**Background**

Unstaffed coffee bars need a machine that serves across the counter as a barista does. One arm holds the paper cup while the other handles the steel milk pitcher, rinses it and pours. We want a pair of six-axis arms, one on each side of a coffee machine, with their hands. Customers stand close by and staff reach in. The builder is a small robot maker with a machine shop and hand assembly.

**Goals**

- Payload of 3 kg at each arm's tool face.
- Reach of at least 550 mm from the shoulder axis to the hand's roll axis.
- Every joint turns at 150°/s or more. The hand rolls at least 270° each way.
- Returns to a taught point within ±0.2 mm.
- Holds a 90 mm paper cup (98 mm high, 59 mm foot) without crushing it.
- Holds a 600 ml pitcher by its 16 mm strap handle, which may be drilled. The pitcher comes off for washing without tools.

**Constraints**

- 200 pairs a year. Build cost aim: €20,000 a pair.
- No mould is paid for where fewer than 300 of a shape are needed a year.
- Each arm with its hand weighs under 20 kg, so that two fitters can place it.
- No joint barrel is more than 120 mm across, to pass beside the machine.
- Supply is 48 V DC, 300 W in usual work for the pair.
- IP54 against steam and splashed milk. No cable shows outside the arms.
- The arm stays up when power fails. No single fault in the stop circuit may keep it driven.
- Counter: two mounting patterns 890 mm apart, each with four M8 on a 120 mm circle and two 6 mm dowels on a 106 mm circle. The supply comes up inside each pattern.
- Tool face to ISO 9409-1-50-4-M6.

---

**What a stretched arm asks of its joints**

The worst case is the arm held level with 3 kg at the tool face. I allow 0.6 kg for the hand. Links of 266 and 256.5 mm and a wrist offset of 102.5 mm put the roll axis 625 mm from the shoulder. At the required 550 mm the elbow is then still bent by about 60°, well away from the straight position where control is poor.

The tool face can swing out to 0.66 m. Load and hand give 3.6 × 9.81 × 0.66 = 23 N m. About 8.1 kg of arm, centred 0.435 m out, adds 35 N m. The shoulder therefore holds 58 N m. The same sum gives 28 N m at the elbow and 6.5 N m at the first wrist.

**Links side by side**

A forked arm, with each link between two cheeks, is stiff, but it needs two bearings a joint and the forearm soon meets the upper arm as it folds. I set each link beside the last one. The elbow offset is 104 mm, which leaves 104 − 34 − 32.5 = 37.5 mm between the two tubes as the elbow folds. The second wrist, which lies in the upper arm's plane, limits the fold. The price is that one bearing per joint takes all the tilting moment. A crossed roller bearing does that in 13 mm of length at the shoulder.

Staff reach in, and 37.5 mm is too little for a wrist or a fist; at 178°/s the outstretched tool face also moves at 3.1 × 0.66 = 2 m/s. Before the arms may run with anyone in reach, every joint's torque and speed must be held to limits, proven on the arm, at which a touch or a trapped hand does no harm. So that no single fault can lift them, each drive board needs a second processor that watches these limits and can shut off the drive. Two things have still to be worked out. One is each joint's limits, from forces measured at the hands and in the folding elbow. The other is the second processor's circuit: how it reads motor current and both encoders for itself, how it shuts the bridge and sets the brake without the first, and where it fits on the board. The model doesn't yet have these limits or the second processor.

**Three sizes of joint**

One size throughout would be cheapest to stock. But a large joint weighs about 3.25 kg and a small one 1.4 kg. Large wrists would add some 30 N m at the shoulder, making 88 N m against a rating of 64. A small elbow fails too, with 10 N m against 28. A large elbow would work, but it would take about half of the shoulder's 6 N m of margin. So there are three sizes on one plan: large for base and shoulder, medium for the elbow, small for the three wrists.

**Gear and motor inside a 120 mm barrel**

Cables must pass through every joint, so the shafts are hollow. A finished gearmotor with a solid shaft blocks that path. I use frameless motors and strain wave component sets, which also serve the cost aim better than complete gear units. In return, our own parts must centre the gear.

The ratio is 100 to 1. At 50 to 1 and 72 % efficiency the shoulder motor would need 58 / (50 × 0.72) = 1.6 N m. In the same diameter that takes a stack of about 29 mm instead of 16, and the barrel grows with it. At 100 to 1 it needs 0.81 N m.

| | Large | Medium | Small |
|---|---|---|---|
| Motor, mm | 76 × 16 | 60 × 14 | 50 × 8 |
| Motor rating, N m | 0.9 | 0.7 | 0.25 |
| Joint rating, N m | 64 | 50 | 10 |
| Held at worst, N m | 58 | 28 | 6.5 |
| Brake × 100, N m | 120 | 80 | 30 |

At 178°/s the large motor turns at 311 rad/s. With 0.125 N m an ampere its back EMF is 39 V, under the 48 V supply. The wrists run at 237°/s.

**A cartridge that slides in from the output**

Gear, motor and brake form one cartridge, built on the bench. To hold it, the housing needs only a bore, a shoulder, a ring of threads and a pin hole.

The gear case is turned from steel tube. One of its bores takes the roller bearing; the other, cut in the same chucking, takes the circular spline and the motor carrier. That is how the gear is centred. The carrier is 6061, turned with all its seats in one chucking. The motor shaft is C45, with its seats and seal track ground in one holding.

Twelve M3 screws hold the large cartridge. At 1.5 N m each pulls about 2,500 N, so friction holds 12 × 2,500 × 0.15 × 0.043 = 193 N m, against 120 from the brake.

Each joint has an encoder on the motor shaft and another on the output. The output's 18 bits resolve 0.015 mm at 625 mm.

**Housings, tubes and the seams between them**

The T-shaped housings are A356, sand cast round one core with 3.5 mm walls, then milled at three openings. Die casting would leave less to mill, but four dies for 400 to 1,200 castings a year work against the cost aim. The elbow bend is cast the same way.

The links are 6061 tube, 68 and 65 mm across. The upper arm sees only 7.5 MPa at 100 N m (100,000 × 34 / 455,000). Its bore is set by thread length instead: 59 mm leaves 6 mm of wall for M3 at the elbow end.

Bolted flanges would put screw heads outside the tubes, where milk collects. I join the pieces by a spigot in a socket with eight radial screws, a key pin and an O-ring squeezed by 23 %. A rubber band covers the heads. In the base seam M4 screws at 2.4 N m give 8 × 3,000 × 0.15 × 0.0425 = 153 N m by friction, again above the brake.

Caps are moulded in PC-ABS, as 400 to 1,200 of each size are needed. Each presses a 2 mm foam gasket down to 1.3 mm. A rubber lip closes the running gap at each output.

**Wires through every axis**

Eight PTFE wires run from joint to joint through an output tube that turns only as fast as the joint, 13 mm in bore at the large joints and 8 mm at the others. Each joint has its own drive board under the cap, so only supply, CAN and stop signals pass along the arm. A plate leads the bridge's heat to the housing wall.

Usual work takes 150 W an arm, or 3.1 A. Every joint at rated torque and full speed would take 22 A. I size the supply for 10 A without end and 25 A for 4 s, which keeps the bundle to 4 mm.

The stop has two channels with a wire each. Either alone shuts the motor bridges and sets all six spring-applied brakes.

**Two hands on one tool plate**

An adapter bolts to the ISO face. A tool plate and the fairing round it close over its screws. Both hands share adapter and plate.

The cup hand has a bought gripper drive and two fingers of 2.5 mm stainless steel. Each rubber pad has two lobes shaped to the cup's cone, so the cup is held at four places. A full cup weighs about 3.6 N; two pads at 15 N with friction of 0.5 hold 15 N.

The pitcher hangs by its handle in a groove and on a pin, under a strap clamp. Three turns of the thumb screw lift the clamp 2.4 mm, and the pin stands out only 1.2 mm.

Only 200 of each fairing are needed a year, under the mould limit, so they are printed in PA12 and painted.

**Building and servicing an arm**

The cartridge goes into its housing, then the output seal and flange, then the board. Base and shoulder are joined on the bench. The arm grows outward from the foot, each bundle being threaded through a hollow shaft or the upper arm and plugged in at an open cap. Caps and bands go on last. In service, a cap's three or four screws open the drive, and a hand comes off without opening the wrist.

**Check against the brief**

- Payload 3 kg: to be tested. The shoulder holds 58 of 64 N m, but the motor's lasting torque needs a bench run.
- Reach: met, 625 mm.
- Speed: to be tested under load; designed for 178 and 237°/s. With people in reach, the limits for a harmless touch will keep an outstretched arm slower.
- Roll: met, 360° each way in free space. Software alone limits it, as there are no hard stops.
- Repeatability: to be tested.
- Cup: grip to be tested.
- Pitcher: hold to be tested; release without tools met.
- Mass: met, 33.3 kg a pair, or 16.7 kg an arm.
- Barrel: met, 105.3 mm over the cap's bead.
- 300 W and IP54: to be tested.
- No cable outside: met.
- Holding without power: met by brake ratings, at least twice the load at each joint.
- Stop circuit: to be tested. It has two channels, but its performance level is still to be worked out.
- Customers and staff in reach: missed, as contact with the arms isn't yet made safe. Until the limits are proven and watched, the arms may not run with anyone in reach.
- Counter and tool interfaces: met. The feet stand 890 mm apart, each with four M8 clearance holes on a 120 mm circle and two 6 mm dowel holes on 106 mm. The tool face has four M6 threads and a 6 mm dowel on 50 mm, a 63 mm rim and a 31.5 mm recess.
- Moulds: met; the rarest moulded shapes are needed 400 times a year.
- Cost: not costed, so the €20,000 a pair isn't shown; parts and assembly hours must be priced before release. Gear component sets, sand castings and printed fairings serve it.

Weak spots that stay open: the wires twist a full turn over as little as 145 mm between their holds, and their life is untried. Before release a bundle must be cycled through that twist; if it breaks early, the holds must move further apart or the joints' 360° be cut, the roll's to no less than 270°. The elbow motor's 50 N m rating must be confirmed before it is used as a lasting figure; I estimate 33 N m, which still covers the 28. Carrier and rear plate spigots have only 0.01 mm of play and must be gauged one by one.

design.py (build123d, millimetres) builds the pieces and their assembly, and ends with product, the parts list, where each made piece names the folder of its shop programs. Its other words: bodies: what moves as one, the first standing still; joins: how the copies of a body hold; joints: a tree, each at 0 in the pose drawn; couples: gears, screws, belts and cables; order: each copy with the way it comes from, and how far; show: about six seconds of the product at work; stands: false if it is held, hung or bolted down; mounted: what a wall, door or bench holds; yearly: how many are made in a year; spec: the ratings, loads, sizes and flows of such a product; drives: what moves each axis; tools: tool points with their payload; harnesses: wires and cables with their ends, holds and runs, cut to length; tolerances: datums, sizes and fits that matter, by piece. Part 1 of 3:

FILE: design.py
"""Two six-axis collaborative arms of 3 kg payload that serve coffee: the left holds the cup, the right the milk pitcher.

A joint's frame has its origin where the barrel's axis meets the side port's, +z toward the cap and +x toward the port.
A tool's frame has its origin on the tool face, +z outward and +x up. Turned outlines are (radius, z, chamfer or Round).
"""

import math
from collections import defaultdict, namedtuple
from dataclasses import dataclass

from build123d import *


# Links
BASE_SPACING = 890
SHOULDER_HEIGHT = 117
UPPER_ARM, FOREARM = 266, 256.5
UPPER_ARM_D, FOREARM_D = 68, 65
UPPER_ARM_BORE, FOREARM_BORE = 59, 54
BEND_RISE, BEND_RUN = 53.5, 56.5  # from the elbow bend's corner to its two end faces
BEND_BULGE, BEND_RING = 2.5, 11
BEND_WALL = 4
TOOL_FACE = 94
POSES = {"left": (59.5, 26.5, 112, 138.5, 66.5, 180), "right": (112.5, -15.5, -125, -140.5, -106.5, 0)}
TURN = 360
RATIO, EFFICIENCY = 100, 0.72
PAYLOAD = 3

# Fits and screws. The button screws through the PC-ABS caps have a dry nylon patch and get 0.2 N m, as liquid thread locker cracks that plastic.
# The joints' cap screws are class 12.9; they and every other screw and nut but the thumb screw go in with medium thread locker.
# Those that bear on or hold in cast aluminium are tightened to less: M2.5 0.7, M3 1.0 (1.3 in a seam) and M4 2.4 N m, or 140 MPa under a seam screw's head.
# The M3 ring screws bear on steel and have over two diameters of thread in the casting: they get 1.5 N m, or under 60 MPa of shear there.
# Those that clamp an output bearing's inner ring get M3 1.8, M4 3.6 and M5 4.5 N m, which bends the hub's lip by 270 MPa at most.
CENTRED, SLIP, CASE_SLIP = 0.005, 0.02, 0.04  # off a spigot's radius
BOND = 0.025  # glue line
EDGE, LEAD_IN = 0.3, 0.5
CLEARANCE = {2.5: 2.9, 3: 3.4, 4: 4.5, 5: 5.5, 6: 6.6, 8: 9}
CLOSE_CLEARANCE = {2.5: 2.7, 3: 3.2, 4: 4.3, 6: 6.4}  # ISO 273, fine
HEAD_BORE = {2.5: (5, 2.7), 3: (5.9, 3.2), 4: (7.4, 4.2), 6: (10.5, 6.5)}  # where a wall or band leaves no more room: over a close hole, which keeps the head off its wall
WIDE_HEAD_BORE = {3: 6.5, 4: 8}  # DIN 974
PITCH = {2: 0.4, 2.5: 0.45, 3: 0.5, 4: 0.7, 5: 0.8, 6: 1, 8: 1, 14: 1, 16: 1.5, 22: 1}  # fine from M8 on

# A seam: a spigot in a socket, a key pin, a ring of radial screws, and the black band over their heads
Seam = namedtuple("Seam", "name d band screw spigot")
BASE_SEAM = Seam("Base", 100, 8, 4, 85)
SHOULDER_SEAM = Seam("Shoulder", 92, 8, 4, 77)
UPPER_SEAM = Seam("Upper arm", 84, 7, 3, 71)
ELBOW_SEAM = Seam("Elbow", 88, 7, 3, 75)
FORE_SEAM = Seam("Forearm", 77, 7, 3, 64)
WRIST_SEAM = Seam("Wrist", 75, 6.5, 3, 62)
BAND_T, BAND_GRIP = 1, 0.2
SEAM_CORD, GLAND = 1.5, (1.15, 2)  # the O-ring behind screws and key slot, and the depth and length of its room: 23 % squeeze, 77 % fill
GLAND_LEDGE, SPIGOT_NOSE = 1, 1
KEY_OUT, KEY_PLAY = 4, 0.1
SEAM_SCREWS = 8
SPIGOT_GRADE = "h7"  # on the size as drawn, which makes it g7 in the H7 socket: so close that the screws draw the socket onto it

# Housings and caps
WALL = 3.5
STYLE_STEP, STYLE_BEVEL, BLEND = 0.75, 1, 2.5
SOCKET_RING, THROAT = 11, 9  # lengths of the thick rings that take screws
SLANT = 15
CAP_WALL, CAP_DRAFT, CAP_EDGE = 2, 0.75, 3
BEAD = [(-2, 1.9), (1.6, 1.7), (2.8, 1), (3.6, -0.8)]  # (height over the seam, stand-out)
FACET_AT, FACET_SLOPE = 0.73, 27
POCKET_R, POCKET_DEPTH, POCKET_INSET = 3.8, 3.5, 6.25
REGISTER_STEP = 0.4  # milled off the barrel where the cap's lip goes over it
GASKET_T, GASKET_GAP = 2, 1.3
POST_AF, BOSS_R, BOSS_H = 4.5, 3.3, 10
VENT_BACK = 10.5  # the small screw behind a wrist band

# Cartridges
COLLAR, PILOT = 2, 2
HAUNCH_INSET, HAUNCH_R = 4, 3  # the cone from an output flange's boss to its web: its foot from the roller bearing's outside, and the blend there
RUNNING_GAP, SEAL_REBATE, SEAL_SQUEEZE = 1.1, (1.5, 2), 0.25
CLAMP_GAP = 0.25  # left between bearing ring and gear case, so that their screws bear on the roller bearing's outer ring
HUB_GAP = 0.4  # left between output flange and hub, so that their screws bear on its inner ring
CASE_GRIP, CARRIER_PILOT = 4, 3.5  # how far the gear case reaches over the roller bearing; the motor carrier's spigot
CLOCK_PIN, PIN_L, CASE_PIN_L, PIN_PLAY, PIN_PRESS = 2.5, 12, 16, 0.1, 0.02
SPLINE_SCREW, SPLINE_SCREW_L, SPLINE_GRIP = 3, 16, 5
CASE_WALL, CARRIER_FLOOR, PLATE_T, PLATE_LIP, PLATE_LIP_T = 3, 6, 6, 1.5, 2
PLATE_RIM_W, THROAT_PLAY, ROTOR_STOP = 4, 0.25, 1.5
STATOR_RELIEF = (3, 0.2)  # length and depth
FLEX_BOSS_T, FLEX_WALL, FLEX_RECESS, CLAMP_T = 3, 0.5, 1.5, 2
FLAT, WAVE_GAP = 0.7, 0.6
TAIL_PLAY, TAIL_BOND, TAIL_FLANGE, TAIL_L = 0.06, 0.1, 1, 2.5
NUT_THREAD_L, NUT_HEX_L, THREAD_RELIEF = 5.5, 4, (1.5, 0.7)
SNAP_RING, SNAP_GROOVE, SNAP_GAP = (1.2, 1.75), (1.3, 0.4), 20  # (along the shaft, across it); degrees
TUBE_STOP, TUBE_FLAT, TUBE_PRESS = 1, 0.25, 0.03
BRAKE_FLANGE, LEAD_HOLE, LEAD_BORE = 3, 5.5, 4.7
ENCODER_T, OUTPUT_RING_T, TUBE_SPARE, ENCODER_GAP, READ_HEAD = 2, 3.5, 0.7, 0.5, (5, 8, 2)
SET_SCREW, SET_SCREW_L, SET_SCREW_AT = 2, 4, 225
BOARD_T, BRACKET_T, STANDOFF_AF, SPACER_L = 1.6, 1.5, 5, 3
HEAT_PLATE_T, SCREEN_T = 2, 0.5
TAB_W, TAB_DROP = 12, 23  # the heat plate's tab: width, its end under the cap seam
BRIDGE_PAD, WALL_PAD, PAD_SQUEEZE = (24, 6, 3), (14, TAB_W, 3), 0.7
LAND_H, LAND_W = 0.9, 14  # the milled land on the housing's wall, on which the tab's pad bears
BRIDGE_INSET = 5.3  # of the power transistors' row from the board's edge
TIE_AT, CABLE_BUSH_L, GUARD_L, BUSH_COLLAR = 6.5, 7.2, 5, 0.6
BUS_PINS, MOTOR_PINS = 8, 6
PEG_D, PEG_BACK, PEG_INSET = 3, 4.6, 2.15  # Micro-Fit 3.0 right-angle headers
CLIP_REACH, CLIP_T, CLIP_W = 7, 0.8, 6
TIE_MOUNT, TIE_MOUNT_AT = (12.5, 3.5), 50  # side and height; from the end of its tube

Gear = namedtuple("Gear", "size d width circle screws pitch_d depth boss bore boss_circle boss_screw boss_screws rated peak grams")
Motor = namedtuple("Motor", "d stack overhang gap_d bore torque amps grams")
Bearing = namedtuple("Bearing", "bore d width")
Brake = namedtuple("Brake", "d height disc torque grams")
# rings: of the motor's encoder and the output's; bus: its clip's bore; outlet: mouth and pitch of the socket for the hollow shaft's bus
Board = namedtuple("Board", "piece name half d bore screw_r standoff rings mouth pitch bridge bus outlet")
ARM_BOARD = Board("Arm drive board", "Arm", 31.5, 70, 17.5, 27, 10, (34, 29), 26, 3, 9.6, 4, (26, 3))
ELBOW_BOARD = ARM_BOARD._replace(piece="Elbow drive board", bore=12, outlet=(30, 2.5))  # its fused outlet is a JST XH, as in the wrists, and takes no Micro-Fit plug
WRIST_BOARD = Board("Wrist drive board", "Wrist", 26.5, 58, 12, 22, 8, (26, 23), 24, 2.5, 8.6, 3.4, (24, 2.5))


@dataclass(eq=False)
class Size:
    """One size of joint. The heights along its axis follow from the parts that are stacked in it."""

    name: str
    seam: Seam
    seat: float  # the output face
    port: float  # the side port's face
    top: float
    rim: float  # the cap seam, on the axis
    register: float  # the length of the step under it
    style: tuple  # highest and lowest point of the arched step, and the angle from the port at which its bevel runs out
    posts: tuple  # (angle, length)
    bore: float
    tab_at: float
    ring_circle: float
    ring_screws: int
    screw: float
    ring_screw_l: float
    lip: float
    hub_circle: float
    hub_screw: tuple  # thread, length, count
    hub_pin: tuple  # diameter, radius, angle of the second
    roller: Bearing
    roller_grams: tuple
    ball: Bearing
    seal: Bearing
    tube: tuple  # bore, outside, the shaft's bore round it
    tube_seal: Bearing
    shim: Bearing
    nut: tuple  # thread, across flats, outside
    gear: Gear
    motor: Motor
    carrier_d: float
    plate_d: float
    brake: Brake
    board: Board
    speed: float
    nest: float = 0  # how far the rotor stands out beyond its seat, over the front bearing's boss
    plate_rim: float = 0  # the height of the rim by which the rear plate seats, where the carrier's wall has no room for a ledge

    def __post_init__(s):
        s.r = s.seam.d / 2 + STYLE_STEP
        s.post_r = s.r - POCKET_INSET
        s.post_top = s.top - POCKET_DEPTH - CAP_WALL
        s.web = s.seat - 1
        s.mouth = s.seat + COLLAR + RUNNING_GAP
        s.ring0 = s.seat + COLLAR + 0.5
        s.roller0 = s.ring0 + s.lip
        s.roller1 = s.roller0 + s.roller.width
        s.pilot1 = s.roller0 + PILOT
        s.hub0 = s.pilot1 + HUB_GAP
        s.case0 = s.roller1 - CASE_GRIP
        s.shoulder = s.roller1 + 4
        s.cup0 = s.roller1 + 1.5
        s.spline0 = s.cup0 + s.gear.depth
        s.spline1 = s.spline0 + s.gear.width
        s.spline_head = s.spline1 + SPLINE_GRIP - SPLINE_SCREW_L
        s.floor = s.spline1 + CARRIER_FLOOR
        s.seal0 = s.spline1 + 1.6
        s.seal1 = s.seal0 + s.seal.width
        s.ball0 = s.seal1 + WAVE_GAP
        s.ball1 = s.ball0 + s.ball.width
        s.rotor_seat0 = s.ball1 + 0.8
        s.stack0 = s.rotor_seat0 - s.nest
        s.coil1 = s.stack0 + s.motor.stack + s.motor.overhang
        s.plate0 = s.coil1 + 1
        s.plate1 = s.plate0 + PLATE_T
        s.rear0 = s.plate1 - s.ball.width
        s.heat0 = s.plate1 + BRAKE_FLANGE + s.board.standoff
        s.heat1 = s.heat0 + HEAT_PLATE_T
        s.board0 = s.heat1 + SPACER_L
        s.board1 = s.board0 + BOARD_T
        s.shaft0 = s.spline0 - NUT_THREAD_L + 0.2
        s.cam1 = s.spline1 - 0.3
        s.shaft1 = s.board0 - READ_HEAD[2] - ENCODER_GAP
        s.shim0 = s.shaft1 - ENCODER_T - s.shim.width
        s.encoder0 = s.board1 + READ_HEAD[2] + ENCODER_GAP
        s.tube1 = s.encoder0 + OUTPUT_RING_T + TUBE_SPARE
        s.case_r = s.gear.d / 2 + CASE_WALL
        s.cup_room = s.gear.pitch_d / 2 + 0.7
        s.race_r = s.roller.bore / 2 + 3
        s.carrier_r = s.carrier_d / 2
        s.throat_r = s.carrier_r + THROAT_PLAY
        s.plate_r = s.plate_d / 2
        s.lead_r = (s.motor.d + s.motor.gap_d) / 4 - 0.75
        s.land_r = s.r - WALL - LAND_H
        s.tab_r = s.land_r - WALL_PAD[2] + PAD_SQUEEZE
        s.peak_amps = s.gear.peak / (RATIO * EFFICIENCY) * s.motor.amps / s.motor.torque
        s.clip_angle = -math.degrees(math.atan2(CLIP_REACH, s.carrier_r + CLIP_T + s.board.bus / 2))


# A joint is rated at no more than its gear's limit for mean torque, nor than its motor gives through the gear.
# The ring screws hold the cartridges by friction (0.15) with 190, 137 and 52 N m, against 120, 80 and 35 from brake or peak torque.
# At full speed the motors' back EMF is 39 V
LARGE = Size("Large", BASE_SEAM, seat=-56, port=69, top=68, rim=45, register=5.5, style=(-32, -52, 40), posts=((45, 12), (135, 30), (225, 30), (315, 12)),
             bore=94, tab_at=245, ring_circle=86, ring_screws=12, screw=3, ring_screw_l=25, lip=3.5, hub_circle=40, hub_screw=(5, 16, 8), hub_pin=(4, 20, 135),
             roller=Bearing(50, 80, 13), roller_grams=(157, 113), ball=Bearing(25, 37, 7), seal=Bearing(25, 32, 4),
             tube=(13, 15, 16), tube_seal=Bearing(15, 23, 3), shim=Bearing(22, 30, 0.5), nut=(22, 27, 30),
             gear=Gear(20, 70, 7.5, 62, 16, 50.8, 21.3, 32, 16, 24, 5, 8, 64, 100, (110, 36, 88)), motor=Motor(76, 16, 4, 57, 45, 0.9, 7.2, (160, 136, 103)),
             carrier_d=80, plate_d=76.2, brake=Brake(68, 12, 51, 1.2, 230), board=ARM_BOARD, speed=178, nest=3.5, plate_rim=3)
MEDIUM = Size("Medium", ELBOW_SEAM, seat=-50.5, port=59, top=67, rim=38, register=4.5, style=(-20, -43, 65), posts=((60, 22), (180, 38), (300, 22)),
              bore=81, tab_at=240, ring_circle=73, ring_screws=10, screw=3, ring_screw_l=20, lip=2.5, hub_circle=30, hub_screw=(4, 16, 6), hub_pin=(4, 16, 120),
              roller=Bearing(40, 65, 10), roller_grams=(93, 67), ball=Bearing(17, 26, 5), seal=Bearing(17, 23, 3),
              tube=(8, 9.5, 10.5), tube_seal=Bearing(9.5, 16, 3), shim=Bearing(15, 21, 0.5), nut=(14, 19, 21),
              gear=Gear(17, 60, 6.5, 54, 16, 43.2, 21.4, 27.2, 10, 19, 5, 6, 50, 70, (68, 28, 55)), motor=Motor(60, 14, 4, 43, 33, 0.7, 5.6, (101, 86, 57)),
              carrier_d=66, plate_d=61.5, brake=Brake(61, 12, 42, 0.8, 190), board=ELBOW_BOARD, speed=178)
SMALL = Size("Small", WRIST_SEAM, seat=-47.5, port=55, top=57, rim=33, register=3, style=(-25, -43, 20), posts=((60, 18), (180, 30), (300, 18)),
             bore=68, tab_at=240, ring_circle=61.5, ring_screws=8, screw=2.5, ring_screw_l=20, lip=2, hub_circle=22, hub_screw=(3, 12, 6), hub_pin=(2.5, 12.7, 120),
             roller=Bearing(30, 55, 10), roller_grams=(71, 49), ball=Bearing(17, 26, 5), seal=Bearing(17, 23, 3),
             tube=(8, 9.5, 10.5), tube_seal=Bearing(9.5, 16, 3), shim=Bearing(15, 21, 0.5), nut=(14, 19, 21),
             gear=Gear(14, 50, 6, 44, 8, 35.6, 18.5, 23, 11, 17, 4, 6, 10, 35, (42, 18, 28)), motor=Motor(50, 8, 4, 35, 26, 0.25, 2.8, (44, 48, 23)),
             carrier_d=56, plate_d=51.5, brake=Brake(51, 10, 33, 0.3, 100), board=WRIST_BOARD, speed=237)
JOINTS = [("base", LARGE, BASE_SEAM, "Base housing"), ("shoulder", LARGE, SHOULDER_SEAM, "Shoulder housing"), ("elbow", MEDIUM, UPPER_SEAM, "Elbow housing"),
          *[(f"wrist {k}", SMALL, WRIST_SEAM, "Wrist housing") for k in (1, 2, 3)]]

# Foot and skirt
FOOT_H = SHOULDER_HEIGHT + LARGE.seat
FOOT_D, FOOT_T, FOOT_CIRCLE = 140, 6, 120  # the supply comes up through the table
FOOT_SEAT = (14.5, 3)  # sinks the heads of the table's four ISO 4762 M8 screws clear of the skirt
FLARE_D, FLARE_H, FLARE_R = 122.5, 34, 45
NECK_D, FOOT_COLLAR = 98, 2
RELIEF_W, RELIEF_R, RELIEF_AT = 22, 6.5, 52
FOOT_WEB = (18, 24)
INLET_AT, INLET_PINS_D, EARTH_AT, FOOT_CLIP_AT = (0, 24), 7.5, (27, -8), (-30, 0)
SKIRT_D, SKIRT_TOP_D, SKIRT_HOLE, SKIRT_H, SKIRT_T = 200, 176, 118, 13, 1.5

# Tool flange, with a face to ISO 9409-1-50-4-M6
ISO_D, ISO_RECESS, ISO_CIRCLE, ISO_DOWEL = 63, 31.5, 50, 6
ISO_STEP, ISO_RECESS_DEPTH = 8.5, 6
FLANGE_L = TOOL_FACE + SMALL.seat
FLANGE_FLOOR, FLANGE_ROOM = -15, 58
SOCKET_AT = -26
TOOL_BOARD_D, TOOL_BOARD_SCREW_Y, TOOL_STANDOFF = 54, 7, 6
TOOL_LEAD_AT, LEAD_THROUGH = (-9, 0), (8, 8, 3)  # its thread, length and head
TOOL_LEAD_D = 9  # passes the gripper's plug

# Tools. Fairing rows: (z, lowest x, highest x, half width, fullness)
ADAPTER_D, ADAPTER_L = 62, 17
SPIGOT_D, SPIGOT_L = 57, 8
O_RING, O_GROOVE, O_GROOVE_AT = (54, 1.5), (54.9, 2), ADAPTER_L + 1
DOWEL_SLOT = (7.5, ISO_DOWEL + 0.05, 7)
TOOL_SEAT = ADAPTER_L + SPIGOT_L
ADAPTER_GASKET, ADAPTER_TOP = 1, ADAPTER_L - 0.7
PLATE_SEAT, PLATE_SCREWS, PLATE_PIN, PLATE_PIN_AT = 14, (5.5, 9.5), (3, 8), 11
FAIRING_WALL, FAIRING_SCREWS, FAIRING_SCREW_AT = 2, (160, 200), 2.7
CUP_FAIRING = [(TOOL_SEAT, -31, 31, 31, 2), (35, -30.5, 21.5, 28.5, 2.1), (45, -30, 12.5, 26.5, 2.25), (55, -30, 4.5, 24.5, 2.4), (65, -30, -2, 23, 2.65),
               (75, -30, -7, 22, 3), (84, -30, -9.5, 21, 3.5)]
JUG_FAIRING = [(ADAPTER_L, -31, 31, 31, 2), (33, -31, 30.5, 30.5, 2), (49, -31, 28.5, 29, 2), (65, -30.5, 24.5, 26.5, 2), (80, -30, 19.5, 23.5, 2), (91, -29.5, 15.5, 20.5, 2.05),
               (99, -28, 12.5, 17, 2.1), (104, -25, 10, 13.5, 2.1), (107.5, -20, 6, 9, 2.1), (109.5, -13.5, 0.5, 4.5, 2.05), (110, -8.5, -4.5, 1, 2)]
CUP_NOSE_R = 5
JUG_ROOM_END, NOSE_WALL, JAW_PLAY = 102, 76, 0.6
DIMPLE_AT, DIMPLE_R = (10.2, 11, 55), 6  # the centre of the ball that shapes it
GRIP_X, GRIP_EARS = -20, 22
GRIP_NOSE, GRIP_FRONT, GRIP_SOCKET = (11, 32, 5), 78.5, (2, 0, 35)
JAW = (GRIP_NOSE[0], 10, 3)  # shut, both lie within the nose's section, so the fairing slides on over them
NOSE_SEAL_T = 1.5
JAW_Y, JAW_FACE, JAW_TRAVEL = 8, 85, 6  # the jaws have 2 more to close, which the cup and the fingers' spring take up
FINGER_T, FINGER_W, FINGER_TIP, FINGER_PITCH = 2.5, 15, 6, 6.5
FINGER_PATH = [(10, 0), (21, 72), (7, 0), (90, 32), (2, 0)]  # straights (length, 0) and bends (inner radius, angle)
FINGER_ROOT = 2
PAD_L, PAD_W, PAD_WEB, PAD_RELIEF, PAD_GRIP = 32, 11, 2, 18, 0.15
GRIP_HEIGHT = 40.5  # of the fingers on the cup
CUP_AT, CUP_D, CUP_FOOT_D, CUP_H = 132, 90, 59, 98
JUG_Y, JUG_Z, JUG_TOP = 87, 85, 48
JUG_D, JUG_NECK, JUG_H = 90, 76, 108
HANDLE_Y, HANDLE_W, HANDLE_T = 19, 16, 1.5
BLADE_X, BLADE_T, BLADE_END = (-24.5, 6.5), 8, 99
SADDLE_X, SADDLE_Z, SADDLE, SADDLE_FLAT = -7, 77, (22, 46), 7
SADDLE_RIM, SADDLE_HEEL, SADDLE_SCREWS = 3, (3, 0.5), (-8, 14)
CLAMP_BAR, THUMB_SCREW, THUMB_SCREW_L, THUMB_SCREW_AT = (16, 38, 5), 5, 16, 5
THUMB_HEAD = (20, 4)  # DIN 653
HANDLE_PIN, HANDLE_PIN_X, HANDLE_PIN_OUT = (3, 8), 7.5, 1.2

UP = (Align.CENTER, Align.CENTER, Align.MIN)
DOWN = (Align.CENTER, Align.CENTER, Align.MAX)
FLIP = Rot(180, 0, 0)
ALONG_X = Rot(0, 90, 0)


class Round(float):
    """The radius of a rounded corner in a turned outline."""


@dataclass
class Holes:
    """Like holes. Each place lies on the face, with z out of it."""

    places: list
    d: float
    depth: float
    kind: str = "drill"  # or tap, ream
    blind: bool = False
    bore: tuple = None  # counterbore: diameter, depth
    sink: float = 0  # countersink's diameter

    @property
    def drill(self):
        return round({"tap": self.d - PITCH.get(self.d, 0), "ream": round(self.d - 0.2, 1)}.get(self.kind, self.d), 2)

    @property
    def drill_depth(self):
        return self.depth + ({"tap": 2 * PITCH.get(self.d, 0), "ream": 0.7}.get(self.kind, 0) if self.blind else 0)


def sin(angle):
    return math.sin(math.radians(angle))


def cos(angle):
    return math.cos(math.radians(angle))


def tan(angle):
    return math.tan(math.radians(angle))


def circle(d, count, z, start=0, facing=Location()):
    """Places on a bolt circle."""
    return [Rot(0, 0, start + 360 * k / count) * Pos(d / 2, 0, z) * facing for k in range(count)]


def section(outline):
    """Half the section of a turned piece."""
    with BuildSketch(Plane.XZ) as half:
        Polygon(*[c[:2] for c in outline], align=None)
        for r, z, size in (c for c in outline if len(c) > 2):
            corner = half.vertices().sort_by_distance((r, z, 0))[0]
            fillet(corner, float(size)) if isinstance(size, Round) else chamfer(corner, size)
    return half.sketch


def ring(bore, d, z0, z1, edge=0):
    """The outline of a plain ring."""
    return [(r, z, edge) if edge else (r, z) for r, z in ((bore / 2, z0), (d / 2, z0), (d / 2, z1), (bore / 2, z1))]


def drill(holes):
    """Cuts holes in the part that is being built."""
    for h in holes:
        steps = [(h.d, h.depth)] + [(h.drill, h.drill_depth)] * (h.drill_depth > h.depth) + [h.bore] * bool(h.bore)
        with Locations(*[place * Pos(0, 0, EDGE) for place in h.places]):
            for d, depth in steps:
                Cylinder(d / 2, depth + EDGE, align=DOWN, mode=Mode.SUBTRACT)
            if h.sink:
                Cone(0, h.sink / 2 + EDGE, h.sink / 2 + EDGE, align=DOWN, mode=Mode.SUBTRACT)


def make_ring(bore, d, height, edge=0):
    with BuildPart() as part:
        revolve(section(ring(bore, d, 0, height, edge)), Axis.Z)
    return part.part


# Seams. A seam's frame lies on the socket's end face, with z out of the socket.

def seam_places(seam, d, frame):
    return [frame * p for p in circle(d, SEAM_SCREWS, HEAD_BORE[seam.screw][0] / 2 + 0.1 - seam.band, 180 / SEAM_SCREWS, ALONG_X)]


def socket_holes(seam, frame):
    d = seam.d - 2 * BAND_T
    return Holes(seam_places(seam, d, frame), CLOSE_CLEARANCE[seam.screw], (d - seam.spigot) / 2 + 0.5, bore=HEAD_BORE[seam.screw])


def spigot_holes(seam, frame, bore):
    return Holes(seam_places(seam, seam.spigot, frame), seam.screw, (seam.spigot - bore) / 2 + 0.3, "tap")


def key_place(seam, d, frame):
    return frame * Rot(0, 0, -180 / SEAM_SCREWS) * seam_places(seam, d, Location())[0]


def key_hole(seam, frame, bore):
    return Holes([key_place(seam, seam.spigot, frame)], seam.screw, (seam.spigot - bore) / 2 + 0.3, "ream")


def key_depth(seam):
    return seam.screw / 2 + 0.4 - key_place(seam, seam.spigot, Location()).position.Z


def cut_key_slot(seam, frame):
    """Cuts the key pin's slot in the socket that is being built."""
    with Locations(frame * Pos((seam.d + seam.spigot) / 4, 0, EDGE)):
        Box((seam.d - seam.spigot) / 2 + 1, seam.screw + KEY_PLAY, key_depth(seam) + EDGE, align=DOWN, mode=Mode.SUBTRACT)


def socket_depth(seam):
    """To the ledge on which the O-ring lies."""
    return seam.band - LEAD_IN + GLAND[1]


def socket_inside(seam, z):
    """From the O-ring's corner on, past the spigot's nose."""
    r, floor = seam.spigot / 2, z - socket_depth(seam)
    return [(r, floor), (r - GLAND_LEDGE, floor), (r - GLAND_LEDGE, floor - SPIGOT_NOSE - 0.5)]


def socket_end(seam, z):
    """A socket's corners, from the band's rebate over the end face at z to the floor of its bore."""
    r, low = seam.d / 2, z - seam.band
    return [(r, low), (r - BAND_T, low), (r - BAND_T, z), (seam.spigot / 2, z, LEAD_IN), *socket_inside(seam, z)]


def socket_bore(seam):
    r, inside = seam.spigot / 2, socket_inside(seam, 0)
    return [(0, inside[-1][1]), *inside[::-1], (r, -LEAD_IN), (r + LEAD_IN + 1, 1), (0, 1)]


def spigot_end(seam, z, bore):
    """A spigot's corners, from its bore to the butt face at z. The O-ring is laid in the socket and the nose enters it, so it is never dragged over a hole."""
    r, nose, step, tip = seam.spigot / 2 - CENTRED, seam.spigot / 2 - GLAND[0], z - socket_depth(seam) + GLAND[1], z - socket_depth(seam) - SPIGOT_NOSE
    return [(bore / 2, tip, LEAD_IN), (nose - LEAD_IN, tip), (nose, tip + SPIGOT_NOSE), (nose, step), (r, step, EDGE), (r, z), (seam.d / 2, z, EDGE)]


def seam_ring_bore(seam):
    return round(seam.spigot - 2 * SEAM_CORD)


def vent_hole(frame):
    """The leak test's port, shut by a small screw."""
    return Holes([frame * p for p in circle(WRIST_SEAM.d, 1, -VENT_BACK, 180, ALONG_X)], 3, 9.5, "tap", bore=(6, 1.2))


def make_band(seam):
    """Wider than its groove: it presses on the socket's shoulder and the spigot's butt face, and so bridges the joint and keeps the screws dry."""
    with BuildPart() as part:
        revolve(section(ring(seam.d - 2 * (BAND_T + BAND_GRIP), seam.d + 0.6, -seam.band - BAND_GRIP, BAND_GRIP, EDGE)), Axis.Z)
    return part.part


# Housings and caps

def rim_plane(s, rise=0):
    return Plane((0, 0, s.rim + rise), x_dir=(cos(SLANT), 0, sin(SLANT)), z_dir=(-sin(SLANT), 0, cos(SLANT)))


def port_frame(s):
    return Pos(s.port, 0, 0) * ALONG_X


def post_places(s):
    return [Rot(0, 0, angle) * Pos(s.post_r, 0, s.post_top - length) for angle, length in s.posts]


def housing_skin(s, port, stock=0):
    """The outside of a T housing: barrel, raised sleeve with its arched and bevelled edge, and the side port blended into it. Stock lengthens the three ends."""
    high, low, run_out = s.style
    neck, r, side = s.port - port.band, port.d / 2, s.r + 0.5
    end = [(neck + 0.3, r + 0.6), (s.port + stock, r + 0.6)] if stock else [(neck, r - BAND_T), (s.port, r - BAND_T)]
    with BuildPart() as branch:
        with BuildSketch(Plane.XZ):
            Polygon((0, 0), (0, min(s.seam.d / 2, r + 4)), (neck, r), *end, (s.port + stock, 0), align=None)
        revolve(axis=Axis.X)
    with BuildPart() as part:
        Cylinder(s.r, 3 * s.top, rotation=(0, 0, 180))
        add(branch.part)
        fillet(part.edges(Select.NEW), BLEND)
        with BuildSketch(Plane.XZ):
            with BuildLine():
                arch = ThreePointArc((-side, low), (0, high), (side, low))
                Polyline((side, low), (2 * side, low), (2 * side, s.top), (-side, s.top), (-side, low))
            make_face()
        extrude(amount=s.r + 1, both=True, mode=Mode.INTERSECT)
        for k in range(-9, 10):
            angle = 180 + (180 - run_out) * k / 9
            root = high - arch.radius + math.sqrt(arch.radius ** 2 - (s.seam.d / 2 * cos(angle)) ** 2)
            with BuildSketch(Plane.XZ.rotated((0, 0, angle))), Locations((s.r - STYLE_STEP / 2, root + (0.65 if abs(k) < 9 else -1.5) * STYLE_BEVEL)):
                Polygon((-STYLE_STEP, -2 * STYLE_BEVEL), (STYLE_STEP, -2 * STYLE_BEVEL), (STYLE_STEP, STYLE_BEVEL), (-STYLE_STEP, -STYLE_BEVEL), align=None)
        loft(mode=Mode.SUBTRACT)
        add(branch.part)
        with Locations((0, 0, s.mouth - stock)):
            Cylinder(s.seam.d / 2, stock - s.mouth + high + 1, rotation=(0, 0, 180), align=UP)
        with Locations(rim_plane(s, stock)):
            Box(4 * s.r, 4 * s.r, s.top, align=UP, mode=Mode.SUBTRACT)
    return part.part


def land_span(s):
    return s.rim - TAB_DROP - 0.5, s.rim - TAB_DROP + WALL_PAD[0] + 0.5


def housing_room(s, port, stock=1.5, on_land=0):
    """What the core leaves open, with stock in the bores and on the land. The land's ends slope, and lead the pad in."""
    inner, throat, seat = s.r - WALL, s.throat_r - stock, s.bore / 2 - stock
    mouth, wide, ledge = port.spigot / 2 - GLAND_LEDGE - stock, port.d / 2 - WALL - 1, s.shoulder + THROAT
    with BuildPart() as part:
        with BuildSketch(Plane.XZ):
            Polygon((0, 0), (0, wide), (s.port - SOCKET_RING - 4, wide), (s.port - SOCKET_RING - 1.5, mouth), (s.port + 5, mouth), (s.port + 5, 0), align=None)
        revolve(axis=Axis.X)
        with Locations((0, 0, ledge)):
            Cylinder(s.seam.d / 2, s.r, rotation=(0, 0, 180), align=DOWN, mode=Mode.SUBTRACT)
        revolve(Rot(0, 0, 180) * section([(0, s.mouth - 5), (seat, s.mouth - 5), (seat, s.shoulder - stock), (throat, s.shoulder - stock), (throat, ledge), (inner, ledge, Round(2)), (inner, s.top), (0, s.top)]), Axis.Z)
        for place in post_places(s):
            with BuildSketch(place * Pos(0, 0, 1)):
                with Locations((0.75, 0)):
                    SlotCenterToCenter(1.5, 2 * BOSS_R)
            extrude(amount=-BOSS_H - 1, mode=Mode.SUBTRACT)
        (low, high), face, back = land_span(s), s.land_r - on_land, LAND_H + 0.5
        with BuildSketch(Plane.XZ.rotated((0, 0, s.tab_at))):
            Polygon((face, low + on_land), (s.land_r + back, low - back), (s.land_r + back, high + back), (face, high - on_land), align=None)
        extrude(amount=LAND_W / 2, both=True, mode=Mode.SUBTRACT)
    return part.part


def case_pin_place(s, z):
    """The pin that clocks gear case and bearing ring in the housing, as seen from the output."""
    return Pos(-s.ring_circle / 2, 0, z) * FLIP


def ring_screw_places(s, z):
    return circle(s.ring_circle, s.ring_screws, z, 180 / s.ring_screws, FLIP)


def housing_holes(s, port):
    return [Holes(ring_screw_places(s, s.shoulder), s.screw, THROAT + 0.3, "tap"),
            Holes([case_pin_place(s, s.shoulder)], CLOCK_PIN + SLIP, 5, "ream", blind=True),
            Holes([p * Pos(0, 0, 1) for p in post_places(s)], 3, 8, "tap", blind=True, bore=(5.4, 1)),
            socket_holes(port, port_frame(s)), *[vent_hole(port_frame(s))] * (s is SMALL)]


def rim_sleeve(s, inner, outer, depth):
    """A sleeve about the barrel's axis, from depth under the slanted rim up."""
    with BuildPart() as part:
        revolve(Rot(0, 0, 180) * section(ring(2 * inner, 2 * outer, 0, s.top)), Axis.Z)
        split(bisect_by=rim_plane(s, -depth))
    return part.part


def make_housing(s, port):
    throat, rebate, ledge = s.throat_r, s.bore / 2 + SEAL_REBATE[0], s.mouth + SEAL_REBATE[1]
    with BuildPart() as part:
        add(housing_skin(s, port))
        add(rim_sleeve(s, s.r - REGISTER_STEP, s.r + 1, s.register), mode=Mode.SUBTRACT)
        add(housing_room(s, port), mode=Mode.SUBTRACT)
        revolve(section([(0, s.mouth - 1), (rebate + EDGE + 1, s.mouth - 1), (rebate, s.mouth + EDGE), (rebate, ledge), (s.bore / 2, ledge, LEAD_IN),
                         (s.bore / 2, s.shoulder), (throat, s.shoulder), (throat, s.shoulder + THROAT + 1), (0, s.shoulder + THROAT + 1)]), Axis.Z, mode=Mode.SUBTRACT)
        revolve(port_frame(s) * section(socket_bore(port)), Axis.X, mode=Mode.SUBTRACT)
        cut_key_slot(port, port_frame(s))
        drill(housing_holes(s, port))
    return part.part


def cap_body(s, wall=0):
    """The cap as a solid from its rim up; with wall, the room inside it, whose corners are rounded by half the wall."""
    low, top = s.rim - s.r * tan(SLANT) - 6, s.top - wall
    r, edge = s.r + 0.25 - wall, [] if wall else [Round(CAP_EDGE)]
    with BuildPart() as part:
        revolve(section([(0, low), (r, low), (r - (top - low) * tan(CAP_DRAFT), top, *edge), (0, top)]), Axis.Z)
        for turn in (0, 180):
            with Locations(Rot(0, 0, turn) * Pos(0, FACET_AT * s.r, s.top) * Rot(-FACET_SLOPE, 0, 0) * Pos(0, 0, -wall)):
                Box(3 * s.r, s.r, 20, align=UP, mode=Mode.SUBTRACT)
        if wall:
            fillet(part.edges().filter_by(lambda e: e.bounding_box().min.Z > s.rim), wall / 2)
        for angle, _ in s.posts:
            with BuildSketch(Rot(0, 0, angle) * Pos(s.post_r + 5, 0, s.top - POCKET_DEPTH - wall)):
                SlotCenterToCenter(10, 2 * (POCKET_R + 0.8 * wall))
            extrude(amount=POCKET_DEPTH + 3, taper=-3, mode=Mode.SUBTRACT)
        split(bisect_by=rim_plane(s, BEAD[0][0] - bool(wall)))
        rows = [(BEAD[0][0] - 1, 0.55), (GASKET_GAP / cos(SLANT), 0.4)] if wall else BEAD
        for rise, out in rows:
            with BuildSketch(rim_plane(s, rise)):
                Ellipse((s.r + out) / cos(SLANT), s.r + out)
        loft(ruled=True)
    return part.part


def cap_screw_places(s):
    return [Rot(0, 0, angle) * Pos(s.post_r, 0, s.top - POCKET_DEPTH) for angle, _ in s.posts]


def make_cap(s):
    with BuildPart() as part:
        add(cap_body(s))
        add(cap_body(s, CAP_WALL), mode=Mode.SUBTRACT)
        drill([Holes(cap_screw_places(s), CLEARANCE[3], CAP_WALL + 0.1)])
    return part.part


def make_gasket(s):
    with BuildPart() as part:
        with BuildSketch():
            Ellipse(s.r / cos(SLANT), s.r)
            Ellipse((s.r - WALL + 0.4) / cos(SLANT), s.r - WALL + 0.4, mode=Mode.SUBTRACT)
        extrude(amount=GASKET_T)
    return part.part


# The cartridge of a joint, from the output to the cap

def flange_outline(s):
    pilot, cable, rim = s.roller.bore / 2 - SLIP, s.tube[0] / 2 + 0.5, s.seam.spigot / 2 - 2 * s.seam.screw
    return [*spigot_end(s.seam, s.seat, 2 * rim), (s.seam.d / 2, s.seat + COLLAR, EDGE), (s.roller.d / 2 - HAUNCH_INSET, s.seat + COLLAR, Round(HAUNCH_R)),
            (s.race_r, s.roller0), (pilot, s.roller0), (pilot, s.pilot1, EDGE), (cable + 1.2, s.pilot1), (cable + 1.2, s.pilot1 - BUSH_COLLAR),
            (cable, s.pilot1 - BUSH_COLLAR), (cable, s.web, 1.5), (rim, s.web)]


def hub_screw_places(s, z):
    return circle(s.hub_circle, s.hub_screw[2], z, 180 / s.hub_screw[2], FLIP)


def hub_pin_places(s, z):
    """Two pins back the clamped ring's friction between hub and flange. They are not opposite, so the flange fits one way only."""
    _, r, second = s.hub_pin
    return [Rot(0, 0, angle) * Pos(r, 0, z) * FLIP for angle in (0, second)]


def flange_holes(s):
    through = s.pilot1 - s.web + 0.3
    return [Holes(hub_screw_places(s, s.web), CLEARANCE[s.hub_screw[0]], through), Holes(hub_pin_places(s, s.web), s.hub_pin[0] + SLIP, through, "ream"),
            *[holes(s.seam, Pos(0, 0, s.seat), s.seam.spigot - 4 * s.seam.screw) for holes in (spigot_holes, key_hole)]]


def make_output_flange(s):
    with BuildPart() as part:
        revolve(section(flange_outline(s)), Axis.Z)
        drill(flange_holes(s))
    return part.part


def hub_outline(s):
    cable, bore, seat, boss, back = s.tube[0] / 2, (s.tube[1] - TUBE_PRESS) / 2, s.roller.bore / 2, s.gear.boss / 2, s.cup0 + FLEX_RECESS
    return [(cable, s.hub0), (seat, s.hub0, LEAD_IN), (seat, s.roller1, Round(0.5)), (s.race_r, s.roller1), (s.race_r, back, EDGE), (boss, back, EDGE), (boss, s.cup0),
            (bore, s.cup0, EDGE), (bore, s.hub0 + TUBE_STOP), (cable, s.hub0 + TUBE_STOP)]


def hub_holes(s):
    return [Holes(hub_screw_places(s, s.hub0), s.hub_screw[0], s.cup0 + 1.8 - s.hub0, "tap"),
            Holes(circle(s.gear.boss_circle, s.gear.boss_screws, s.hub0, 0, FLIP), s.gear.boss_screw, s.cup0 + 0.3 - s.hub0, "tap"),
            Holes(hub_pin_places(s, s.hub0), s.hub_pin[0] - PIN_PRESS, PIN_L / 2, "ream", blind=True)]


def make_output_hub(s):
    with BuildPart() as part:
        revolve(section(hub_outline(s)), Axis.Z)
        drill(hub_holes(s))
    return part.part


def tube_outline(s, grinding=0):
    bore, r, low = s.tube[0] / 2, s.tube[1] / 2 + grinding, s.hub0 + TUBE_STOP
    return [(bore, low), (r, low, EDGE + grinding), (r, s.tube1, EDGE + grinding), (bore, s.tube1)]


def tube_flat(s):
    """(x, from, to) of the flat by which the set screw clocks the encoder ring."""
    return s.tube[1] / 2 - TUBE_FLAT, s.encoder0, s.tube1


def cut_flat(x, z0, z1):
    """Cuts a flat on the shaft that is being built."""
    with Locations((x, 0, z0)):
        Box(2, 2 * x, z1 - z0, align=(Align.MIN, Align.CENTER, Align.MIN), mode=Mode.SUBTRACT)


def make_output_tube(s):
    with BuildPart() as part:
        revolve(section(tube_outline(s)), Axis.Z)
        cut_flat(*tube_flat(s))
    return part.part


def bearing_ring_outline(s):
    lip, seat, outer, back = s.roller.d / 2 - 3, s.roller.d / 2, s.bore / 2 - CASE_SLIP, s.case0 - CLAMP_GAP
    return [(lip, s.ring0), (outer, s.ring0, 0.2), (outer, back, LEAD_IN), (seat, back, EDGE), (seat, s.roller0), (lip, s.roller0)]


def bearing_ring_holes(s):
    through = s.case0 + 0.3 - s.ring0
    return [Holes(ring_screw_places(s, s.ring0), CLOSE_CLEARANCE[s.screw], through, bore=HEAD_BORE[s.screw]), Holes([case_pin_place(s, s.ring0)], CLOCK_PIN + PIN_PLAY, through)]


def make_bearing_ring(s):
    with BuildPart() as part:
        revolve(section(bearing_ring_outline(s)), Axis.Z)
        drill(bearing_ring_holes(s))
    return part.part


def spline_screw_bores(s):
    """Hole and counterbore. A wrist's lie too near the flexspline's room for the wide ones."""
    return (CLOSE_CLEARANCE[SPLINE_SCREW], HEAD_BORE[SPLINE_SCREW][0]) if s is SMALL else (CLEARANCE[SPLINE_SCREW], WIDE_HEAD_BORE[SPLINE_SCREW])


def gear_case_outline(s):
    """It centres the gear: one H6 bore takes the roller bearing's outer ring, and another, from the same chucking, the circular spline and the motor carrier.
    Inside, it opens no wider than the spline screws' heads need before it has passed the corner between barrel and flange."""
    heads, seat, outer, spline, top = (s.gear.circle + spline_screw_bores(s)[1]) / 2 + 0.45, s.roller.d / 2, s.bore / 2 - CASE_SLIP, s.gear.d / 2, s.spline1 + CARRIER_PILOT - CLAMP_GAP
    return [(max(heads, seat - 3), s.roller1), (seat, s.roller1), (seat, s.case0, EDGE), (outer, s.case0, EDGE), (outer, s.shoulder, LEAD_IN), (s.case_r, s.shoulder),
            (s.case_r, top, EDGE), (spline, top, EDGE), (spline, s.spline0), (s.cup_room, s.spline0), (s.cup_room, s.shoulder, EDGE), (heads, s.shoulder)]


def spline_pin_place(s, z):
    """The pin that clocks gear case, circular spline and motor carrier, between two of their screws."""
    return Rot(0, 0, 180 / s.gear.screws) * Pos(s.gear.circle / 2, 0, z) * FLIP


def gear_case_holes(s):
    flange, through, (hole, head) = s.shoulder + 0.3 - s.case0, s.spline0 + 0.3 - s.shoulder, spline_screw_bores(s)
    return [Holes(ring_screw_places(s, s.case0), CLEARANCE[s.screw], flange),
            Holes(circle(s.gear.circle, s.gear.screws, s.shoulder, 0, FLIP), hole, through, bore=(head, s.spline_head - s.shoulder)),
            Holes([case_pin_place(s, s.case0)], CLOCK_PIN - PIN_PRESS, flange, "ream"), Holes([spline_pin_place(s, s.shoulder)], CLOCK_PIN + PIN_PLAY, through)]


def make_gear_case(s):
    with BuildPart() as part:
        revolve(section(gear_case_outline(s)), Axis.Z)
        drill(gear_case_holes(s))
    return part.part


def clamp_ring_outline(s):
    bore, outer = s.gear.bore / 2, s.gear.boss / 2
    return [(bore, 0), (outer, 0, Round(1)), (outer, CLAMP_T), (bore, CLAMP_T)]


def clamp_ring_holes(s):
    return [Holes(circle(s.gear.boss_circle, s.gear.boss_screws, 0, 0, FLIP), CLEARANCE[s.gear.boss_screw], CLAMP_T + 0.3)]


def make_clamp_ring(s):
    with BuildPart() as part:
        revolve(section(clamp_ring_outline(s)), Axis.Z)
        drill(clamp_ring_holes(s))
    return part.part

def carrier_outline(s):
    """Its g5 spigot follows the circular spline into the gear case's H6 bore. The front bearing slides in its H7 seat, on the wave washer."""
    lip, pilot, stator, front = s.ball.bore / 2 + 1, s.gear.d / 2 - CENTRED, s.motor.d / 2 + BOND, s.spline1 + CARRIER_PILOT
    mouth = s.coil1 if s.plate_rim else s.plate0
    shoulder = [(stator, s.ball1)] if s.nest else [(stator, s.stack0), (trough(s)[1], s.stack0), (trough(s)[1], s.ball1)]
    return [(lip, s.spline1 + 0.8), (s.cup_room, s.spline1 + 0.8), (s.cup_room, s.spline1), (pilot, s.spline1, EDGE), (pilot, front), (s.carrier_r, front, EDGE),
            (s.carrier_r, s.plate1, LEAD_IN), (s.plate_r, s.plate1, EDGE), (s.plate_r, s.plate0), (stator, mouth), *shoulder,
            (s.ball.d / 2, s.ball1, EDGE), (s.ball.d / 2, s.seal1), (s.seal.d / 2, s.seal1, EDGE), (s.seal.d / 2, s.seal0), (lip, s.seal0)]


def trough(s):
    """Inner and outer radius of the room for the front end windings."""
    return s.ball.d / 2 + 3, s.motor.d / 2 - 1.2


def stator_relief(s):
    """(radius, from, to) of the relief at the stator's shoulder, where its seat runs on past the front bearing's boss."""
    return s.motor.d / 2 + STATOR_RELIEF[1], s.stack0, s.stack0 + STATOR_RELIEF[0]


def plate_screw_places(s, r):
    return circle(2 * r, 4, s.plate0 + PLATE_T / 2 - 0.5, s.clip_angle, ALONG_X)


def carrier_holes(s):
    return [Holes(circle(s.gear.circle, s.gear.screws, s.spline1, 0, FLIP), SPLINE_SCREW, CARRIER_FLOOR + 0.3, "tap"),
            Holes([spline_pin_place(s, s.spline1)], CLOCK_PIN + PIN_PLAY, 3.5, blind=True),
            Holes(plate_screw_places(s, s.carrier_r), CLEARANCE[2.5], CASE_WALL, sink=5.9)]


def make_motor_carrier(s):
    inner, outer = trough(s)
    with BuildPart() as part:
        revolve(section(carrier_outline(s)), Axis.Z)
        revolve(section(ring(2 * inner, 2 * outer, s.floor, s.ball1)), Axis.Z, mode=Mode.SUBTRACT)
        if s.nest:
            r, z0, z1 = stator_relief(s)
            revolve(section(ring(2 * inner, 2 * r, z0, z1)), Axis.Z, mode=Mode.SUBTRACT)
        drill(carrier_holes(s))
    return part.part


def shaft_rounds(s):
    """(radius, from, to) of what is ground in one holding: the wave generator's js5 seat, the seal's track, which the front bearing passes freely, and the two k5 bearing seats."""
    journal = s.ball.bore / 2
    return [(journal - 1, s.spline0 + EDGE, s.cam1), (journal - SLIP, s.cam1, s.ball0), (journal + 0.005, s.ball0, s.ball1), (journal + 0.005, s.rear0, s.plate1)]


def shaft_outline(s, grinding=0):
    journal, rotor, bore, tail, nose = s.ball.bore / 2, s.motor.bore / 2, s.tube[2] / 2, s.shim.bore / 2 - BOND, s.nut[0] / 2
    back = s.stack0 + s.motor.stack
    stop = min(back + ROTOR_STOP, s.rear0 - PLATE_LIP_T - 1)
    cam, track, seat, _ = (r + grinding for r, _, _ in shaft_rounds(s))
    front = [(seat, s.cam1, EDGE)] if grinding else [(track, s.cam1, EDGE), (track, s.ball0), (seat, s.ball0)]
    return [(bore, s.shaft0), (nose, s.shaft0, LEAD_IN), (nose, s.spline0 + EDGE), (cam, s.spline0 + EDGE + cam - nose), (cam, s.cam1), *front, (seat, s.ball1),
            (journal + 1.2, s.ball1), (journal + 1.2, s.rotor_seat0), (rotor - BOND, s.rotor_seat0, EDGE), (rotor - BOND, back), (rotor + ROTOR_STOP, back), (rotor + ROTOR_STOP, stop, EDGE),
            (journal + 1.2, stop), (journal + 1.2, s.rear0), (seat, s.rear0), (seat, s.plate1), (journal - SLIP, s.plate1 + 1), (journal - SLIP, s.shim0, EDGE),
            (tail, s.shim0), (tail, s.shaft1, EDGE), (bore, s.shaft1, EDGE)]


def shaft_grooves(s):
    """(radius, from, to) of the thread's relief and the snap ring's groove."""
    return [(s.nut[0] / 2 - THREAD_RELIEF[1], s.spline0 + EDGE - THREAD_RELIEF[0], s.spline0 + EDGE), (s.ball.bore / 2 - SNAP_GROOVE[1], s.plate1, s.plate1 + SNAP_GROOVE[0])]


def shaft_flats(s):
    """(x, from, to) of the flats that drive the wave generator and the brake disc."""
    journal = s.ball.bore / 2
    return [(journal - 1 - FLAT, s.shaft0, s.cam1), (journal - FLAT, s.plate1 + SNAP_GROOVE[0], s.shaft1)]


def make_motor_shaft(s):
    with BuildPart() as part:
        revolve(section(shaft_outline(s)), Axis.Z)
        for r, z0, z1 in shaft_grooves(s):
            revolve(section(ring(2 * r, s.ball.d, z0, z1)), Axis.Z, mode=Mode.SUBTRACT)
        for flat in shaft_flats(s):
            cut_flat(*flat)
    return part.part


def generator_nut_outline(s, bore=None):
    """It bears on z = 0. It clamps the wave generator, and holds the seal that keeps the gear's grease out of the hollow shaft."""
    inner, seal, outer, front = (bore or s.nut[0]) / 2, s.tube_seal.d / 2, s.nut[2] / 2, -NUT_THREAD_L - s.tube_seal.width
    return [(seal, front, EDGE), (outer, front, LEAD_IN), (outer, 0, EDGE), (inner, 0), (inner, -NUT_THREAD_L), (seal, -NUT_THREAD_L)]


def make_generator_nut(s):
    with BuildPart() as part:
        revolve(section(generator_nut_outline(s)), Axis.Z)
        with BuildSketch(Plane.XY.offset(-NUT_THREAD_L - s.tube_seal.width)):
            Circle(s.nut[2])
            RegularPolygon(s.nut[1] / 2, 6, major_radius=False, mode=Mode.SUBTRACT)
        extrude(amount=NUT_HEX_L, mode=Mode.SUBTRACT)
    return part.part


def rear_plate_outline(s):
    """The rear bearing locates the shaft both ways: its outer ring lies between this lip and the brake, its inner ring between a shoulder and the snap ring."""
    seat, outer, floor = s.ball.d / 2, s.plate_r - CENTRED, s.rear0 - PLATE_LIP_T
    recess, top = s.carrier_r - PLATE_RIM_W, s.plate1 + s.plate_rim
    rim = [(outer, s.plate1), (s.carrier_r, s.plate1, EDGE), (s.carrier_r, top, LEAD_IN), (recess, top, LEAD_IN), (recess, s.plate1)] if s.plate_rim else [(outer, s.plate1, EDGE)]
    return [(seat - PLATE_LIP, floor), (seat + 3, floor, EDGE), (seat + 3, s.plate0), (outer, s.plate0, EDGE), *rim, (seat, s.plate1, EDGE), (seat, s.rear0), (seat - PLATE_LIP, s.rear0)]


def standoff_places(board, z):
    return circle(2 * board.screw_r, 4, z, 45)


def rear_plate_holes(s):
    return [Holes(standoff_places(s.board, s.plate1), 3, PLATE_T + 0.3, "tap"), Holes([Pos(0, -s.lead_r, s.plate1)], LEAD_HOLE, PLATE_T + 0.3),
            Holes(plate_screw_places(s, s.plate_r), 2.5, 7.5, "tap", blind=True)]


def make_rear_plate(s):
    with BuildPart() as part:
        revolve(section(rear_plate_outline(s)), Axis.Z)
        drill(rear_plate_holes(s))
    return part.part


def output_seal_outline(s):
    """From the lip's tip round the inside. Its body is pressed into the housing's rebate, which squeezes it onto the bearing ring; its greased lip leans outward on the output flange."""
    inner, outer, tip = s.bore / 2, s.bore / 2 + SEAL_REBATE[0] + SEAL_SQUEEZE, -RUNNING_GAP - SEAL_SQUEEZE
    return [(outer + 0.15, tip), (outer - 1.2, 0), (inner, 0), (inner, SEAL_REBATE[1]), (outer, SEAL_REBATE[1], EDGE), (outer, 0), (outer + 0.75, tip + 0.6)]


def make_output_seal(s):
    with BuildPart() as part:
        revolve(section(output_seal_outline(s)), Axis.Z)
    return part.part


def heat_plate_sketch(s, tab):
    """The plate between brake and board, with its tab laid flat out to the radius tab."""
    with BuildSketch() as sketch:
        Rectangle(2 * s.board.half, 2 * s.board.half)
        Circle(s.board.d / 2 - 1.5, mode=Mode.INTERSECT)
        Rectangle(tab, TAB_W, s.tab_at, align=(Align.MIN, Align.CENTER))
        Circle(s.board.rings[0] / 2 + 1, mode=Mode.SUBTRACT)
        with Locations(*standoff_places(s.board, 0)):
            Circle(CLOSE_CLEARANCE[3] / 2, mode=Mode.SUBTRACT)
    return sketch.sketch


def make_heat_plate(s):
    """Leads the bridge's heat to the housing's wall."""
    t, end = HEAT_PLATE_T, s.rim - TAB_DROP - s.heat0
    with BuildPart() as part:
        extrude(heat_plate_sketch(s, s.tab_r - 2 * t), amount=t)
        with BuildSketch(Plane.XZ.rotated((0, 0, s.tab_at))):
            with Locations((s.tab_r - 2 * t, -t)):
                Circle(2 * t)
                Circle(t, mode=Mode.SUBTRACT)
                Rectangle(2 * t, 2 * t, align=Align.MIN, mode=Mode.INTERSECT)
            with Locations((s.tab_r - t, end)):
                Rectangle(t, -t - end, align=Align.MIN)
        extrude(amount=TAB_W / 2, both=True)
    return part.part


def make_encoder_screen(s):
    """Soft iron. It leads the brake's stray flux through the steel shim to the shaft, below the motor's encoder ring."""
    return make_ring(s.shim.d + 1, 2 * s.board.screw_r - 8, SCREEN_T)


def board_sockets(board):
    """(the way it opens, pins, mouth, pitch) of the sockets for the side port's bus, the hollow shaft's bus and the motor."""
    return {"J1": (0, BUS_PINS, board.mouth, board.pitch), "J2": (90, BUS_PINS, *board.outlet), "J3": (-90, MOTOR_PINS, board.mouth, board.pitch)}


def make_drive_board(board):
    with BuildPart() as part:
        with BuildSketch():
            Rectangle(2 * board.half, 2 * board.half)
            Circle(board.d / 2, mode=Mode.INTERSECT)
            Circle(board.bore / 2, mode=Mode.SUBTRACT)
            for angle, pins, mouth, pitch in board_sockets(board).values():
                if pitch == ARM_BOARD.pitch:
                    with Locations(Rot(0, 0, angle) * Pos(mouth - PEG_BACK, 0)), GridLocations(1, (pins - 1) * pitch - 2 * PEG_INSET, 1, 2):
                        Circle(PEG_D / 2, mode=Mode.SUBTRACT)
        extrude(amount=BOARD_T)
        drill([Holes(standoff_places(board, BOARD_T), CLEARANCE[3], BOARD_T + 0.3)])
    return part.part


def tail_bush_outline(s):
    """Bonded in the drive board's bore, its flange under z = 0. It centres the read heads on the output tube while the board is screwed down,
    and so stands in line with the tube, whose tail it then steadies at the joint's own speed. The motor shaft runs clear of the tube."""
    bore, sleeve, flange = (s.tube[1] + TAIL_PLAY) / 2, (s.board.bore - TAIL_BOND) / 2, s.board.bore / 2 + TAIL_FLANGE
    return [(bore, -TAIL_FLANGE, EDGE), (flange, -TAIL_FLANGE), (flange, 0), (sleeve, 0), (sleeve, TAIL_L, EDGE), (bore, TAIL_L)]


def make_tail_bush(s):
    with BuildPart() as part:
        revolve(section(tail_bush_outline(s)), Axis.Z)
    return part.part


def make_cable_bracket(board):
    """A bridge over the bus socket, with a tongue for the cable tie."""
    at = board.screw_r * sin(45)
    with BuildPart() as part:
        with BuildSketch(Plane.XY.offset(board.bridge)):
            with Locations((0, at)):
                SlotCenterToCenter(2 * at, 7)
            with Locations((0, at + TIE_AT)):
                Rectangle(3.5, 8)
            with Locations((0, at + TIE_AT + 4)):
                RectangleRounded(6, 2, 0.8)
        extrude(amount=BRACKET_T)
        with Locations((at, at), (-at, at)):
            Cone(3.1, 3.3, board.bridge, align=UP)
            Cone(1.6, 1.75, board.bridge + BRACKET_T, align=UP, mode=Mode.SUBTRACT)
    return part.part


# Bought parts of the joints and their wiring

def make_roller_ring(s, outer):
    pitch, w = (s.roller.bore + s.roller.d) / 4, s.roller.width
    side, far = (1, s.roller.d / 2) if outer else (-1, s.roller.bore / 2)
    near = pitch + side * 0.5
    with BuildPart() as part:
        revolve(section([(near, 0), (far, 0, LEAD_IN), (far, w, LEAD_IN), (near, w), (near, 0.7 * w), (pitch + 0.25 * w + side * 0.01, w / 2), (near, 0.3 * w)]), Axis.Z)
    return part.part


def make_ball_ring(ball, outer):
    near, far, w = (ball.bore + 0.32 * (ball.d - ball.bore)) / 2 + SLIP * outer, (ball.d if outer else ball.bore) / 2, ball.width
    with BuildPart() as part:
        revolve(section([(near, 0), (far, 0, EDGE), (far, w, EDGE), (near, w), (near, 0.75 * w), (near - 0.6, 0.7 * w), (near - 0.6, 0.3 * w), (near, 0.25 * w)]), Axis.Z)
    return part.part


def make_shaft_seal(seal):
    inner, outer, w = seal.bore / 2 - 0.15, seal.d / 2 + 0.1, seal.width
    with BuildPart() as part:
        revolve(section([(inner, 0.3), (inner + 0.8, 0.3), (inner + 1.4, w - 1), (outer - 1, w - 1), (outer - 1, 0), (outer, 0, EDGE), (outer, w), (inner + 0.7, w), (inner, 1)]), Axis.Z)
    return part.part


def make_circular_spline(s):
    with BuildPart() as part:
        revolve(section(ring(s.gear.pitch_d + 0.1, s.gear.d, s.spline0, s.spline1, LEAD_IN)), Axis.Z)
        drill([Holes(circle(s.gear.circle, s.gear.screws, s.spline1), CLEARANCE[SPLINE_SCREW], s.gear.width + 0.3),
               Holes([spline_pin_place(s, s.spline0)], CLOCK_PIN - PIN_PRESS, s.gear.width + 0.3)])
    return part.part


def make_flexspline(s):
    r, boss, floor = s.gear.pitch_d / 2 - 0.1, s.gear.boss / 2 - 0.005, s.cup0 + FLEX_BOSS_T
    with BuildPart() as part:
        revolve(section([(s.gear.bore / 2, s.cup0), (boss, s.cup0, EDGE), (boss, floor - FLEX_WALL), (r, floor - FLEX_WALL, 1.3), (r, s.spline1), (r - FLEX_WALL, s.spline1),
                         (r - FLEX_WALL, floor, 1), (s.gear.bore / 2, floor)]), Axis.Z)
        drill([Holes(circle(s.gear.boss_circle, s.gear.boss_screws, floor), CLEARANCE[s.gear.boss_screw], FLEX_BOSS_T + 0.3)])
    return part.part


def d_bore(d):
    with BuildSketch() as sketch:
        Circle(d / 2)
        with Locations((d / 2 - FLAT + SLIP, 0)):
            Rectangle(2, d, align=(Align.MIN, Align.CENTER), mode=Mode.SUBTRACT)
    return sketch.sketch


def make_wave_generator(s):
    r, balls, top, bore = s.gear.pitch_d / 2 - FLEX_WALL - 0.15, 0.41 * s.gear.pitch_d, s.cam1, s.ball.bore / 2 - 1
    with BuildPart() as part:
        revolve(section([(0, s.spline0), (r, s.spline0, EDGE), (r, top, EDGE), (balls + 1, top), (balls + 1, top - 1), (balls - 1, top - 1), (balls - 1, top), (bore + EDGE, top), (bore - 1, top - 1 - EDGE), (0, top - 1 - EDGE)]), Axis.Z)
        extrude(d_bore(2 * bore), amount=s.top, both=True, mode=Mode.SUBTRACT)
    return part.part


def stator_slots(motor, less=0):
    with BuildSketch() as sketch:
        with PolarLocations((motor.d + motor.gap_d) / 4 - 0.7, 18):
            Rectangle((motor.d - motor.gap_d) / 2 - 3.6 - less, motor.gap_d / 10 - less)
    return sketch.sketch


def make_stator(motor):
    with BuildPart() as part:
        revolve(section(ring(motor.gap_d, motor.d, 0, motor.stack, EDGE)), Axis.Z)
        extrude(stator_slots(motor), amount=motor.stack, mode=Mode.SUBTRACT)
    return part.part


def make_windings(motor):
    with BuildPart() as part:
        extrude(stator_slots(motor, 0.2), amount=motor.stack)
        for z in (-motor.overhang, motor.stack):
            revolve(section(ring(motor.gap_d + 0.8, motor.d - 4, z, z + motor.overhang, LEAD_IN)), Axis.Z)
    return part.part


def make_rotor(motor):
    r = motor.gap_d / 2 - 0.6
    with BuildPart() as part:
        revolve(section(ring(motor.bore, 2 * r, 0, motor.stack, EDGE)), Axis.Z)
        with PolarLocations(r, 16):
            Box(3, 0.8, motor.stack, align=UP, mode=Mode.SUBTRACT)
    return part.part


def make_brake(s):
    """Friction plate, armature and magnet body. The standoffs clamp its flange on the rear plate and its bearing."""
    r, h, hub, disc, recess = s.brake.d / 2, s.brake.height, s.ball.d / 2 - PLATE_LIP, s.brake.disc / 2 + 0.5, s.ball.bore / 2 + 3
    with BuildPart() as part:
        revolve(section([(hub, 0), (r, 0), (r, BRAKE_FLANGE), (r - 3, BRAKE_FLANGE), (r - 3, 4), (r - 2, 4), (r - 2, h, LEAD_IN), (recess, h), (recess, BRAKE_FLANGE), (disc, BRAKE_FLANGE), (disc, 1.4), (hub, 1.4)]), Axis.Z)
        with BuildSketch(Plane.XY.offset(BRAKE_FLANGE)):
            with PolarLocations(s.board.screw_r + 5, 4, 45):
                SlotCenterToCenter(10, 9)
        extrude(amount=h, mode=Mode.SUBTRACT)
        with BuildSketch():
            with Locations((0, -disc - 8.5)):
                SlotCenterToCenter(10, LEAD_HOLE, rotation=90)
        extrude(amount=h, mode=Mode.SUBTRACT)
        drill([Holes(standoff_places(s.board, BRAKE_FLANGE), CLEARANCE[3], BRAKE_FLANGE + 0.3)])
    return part.part
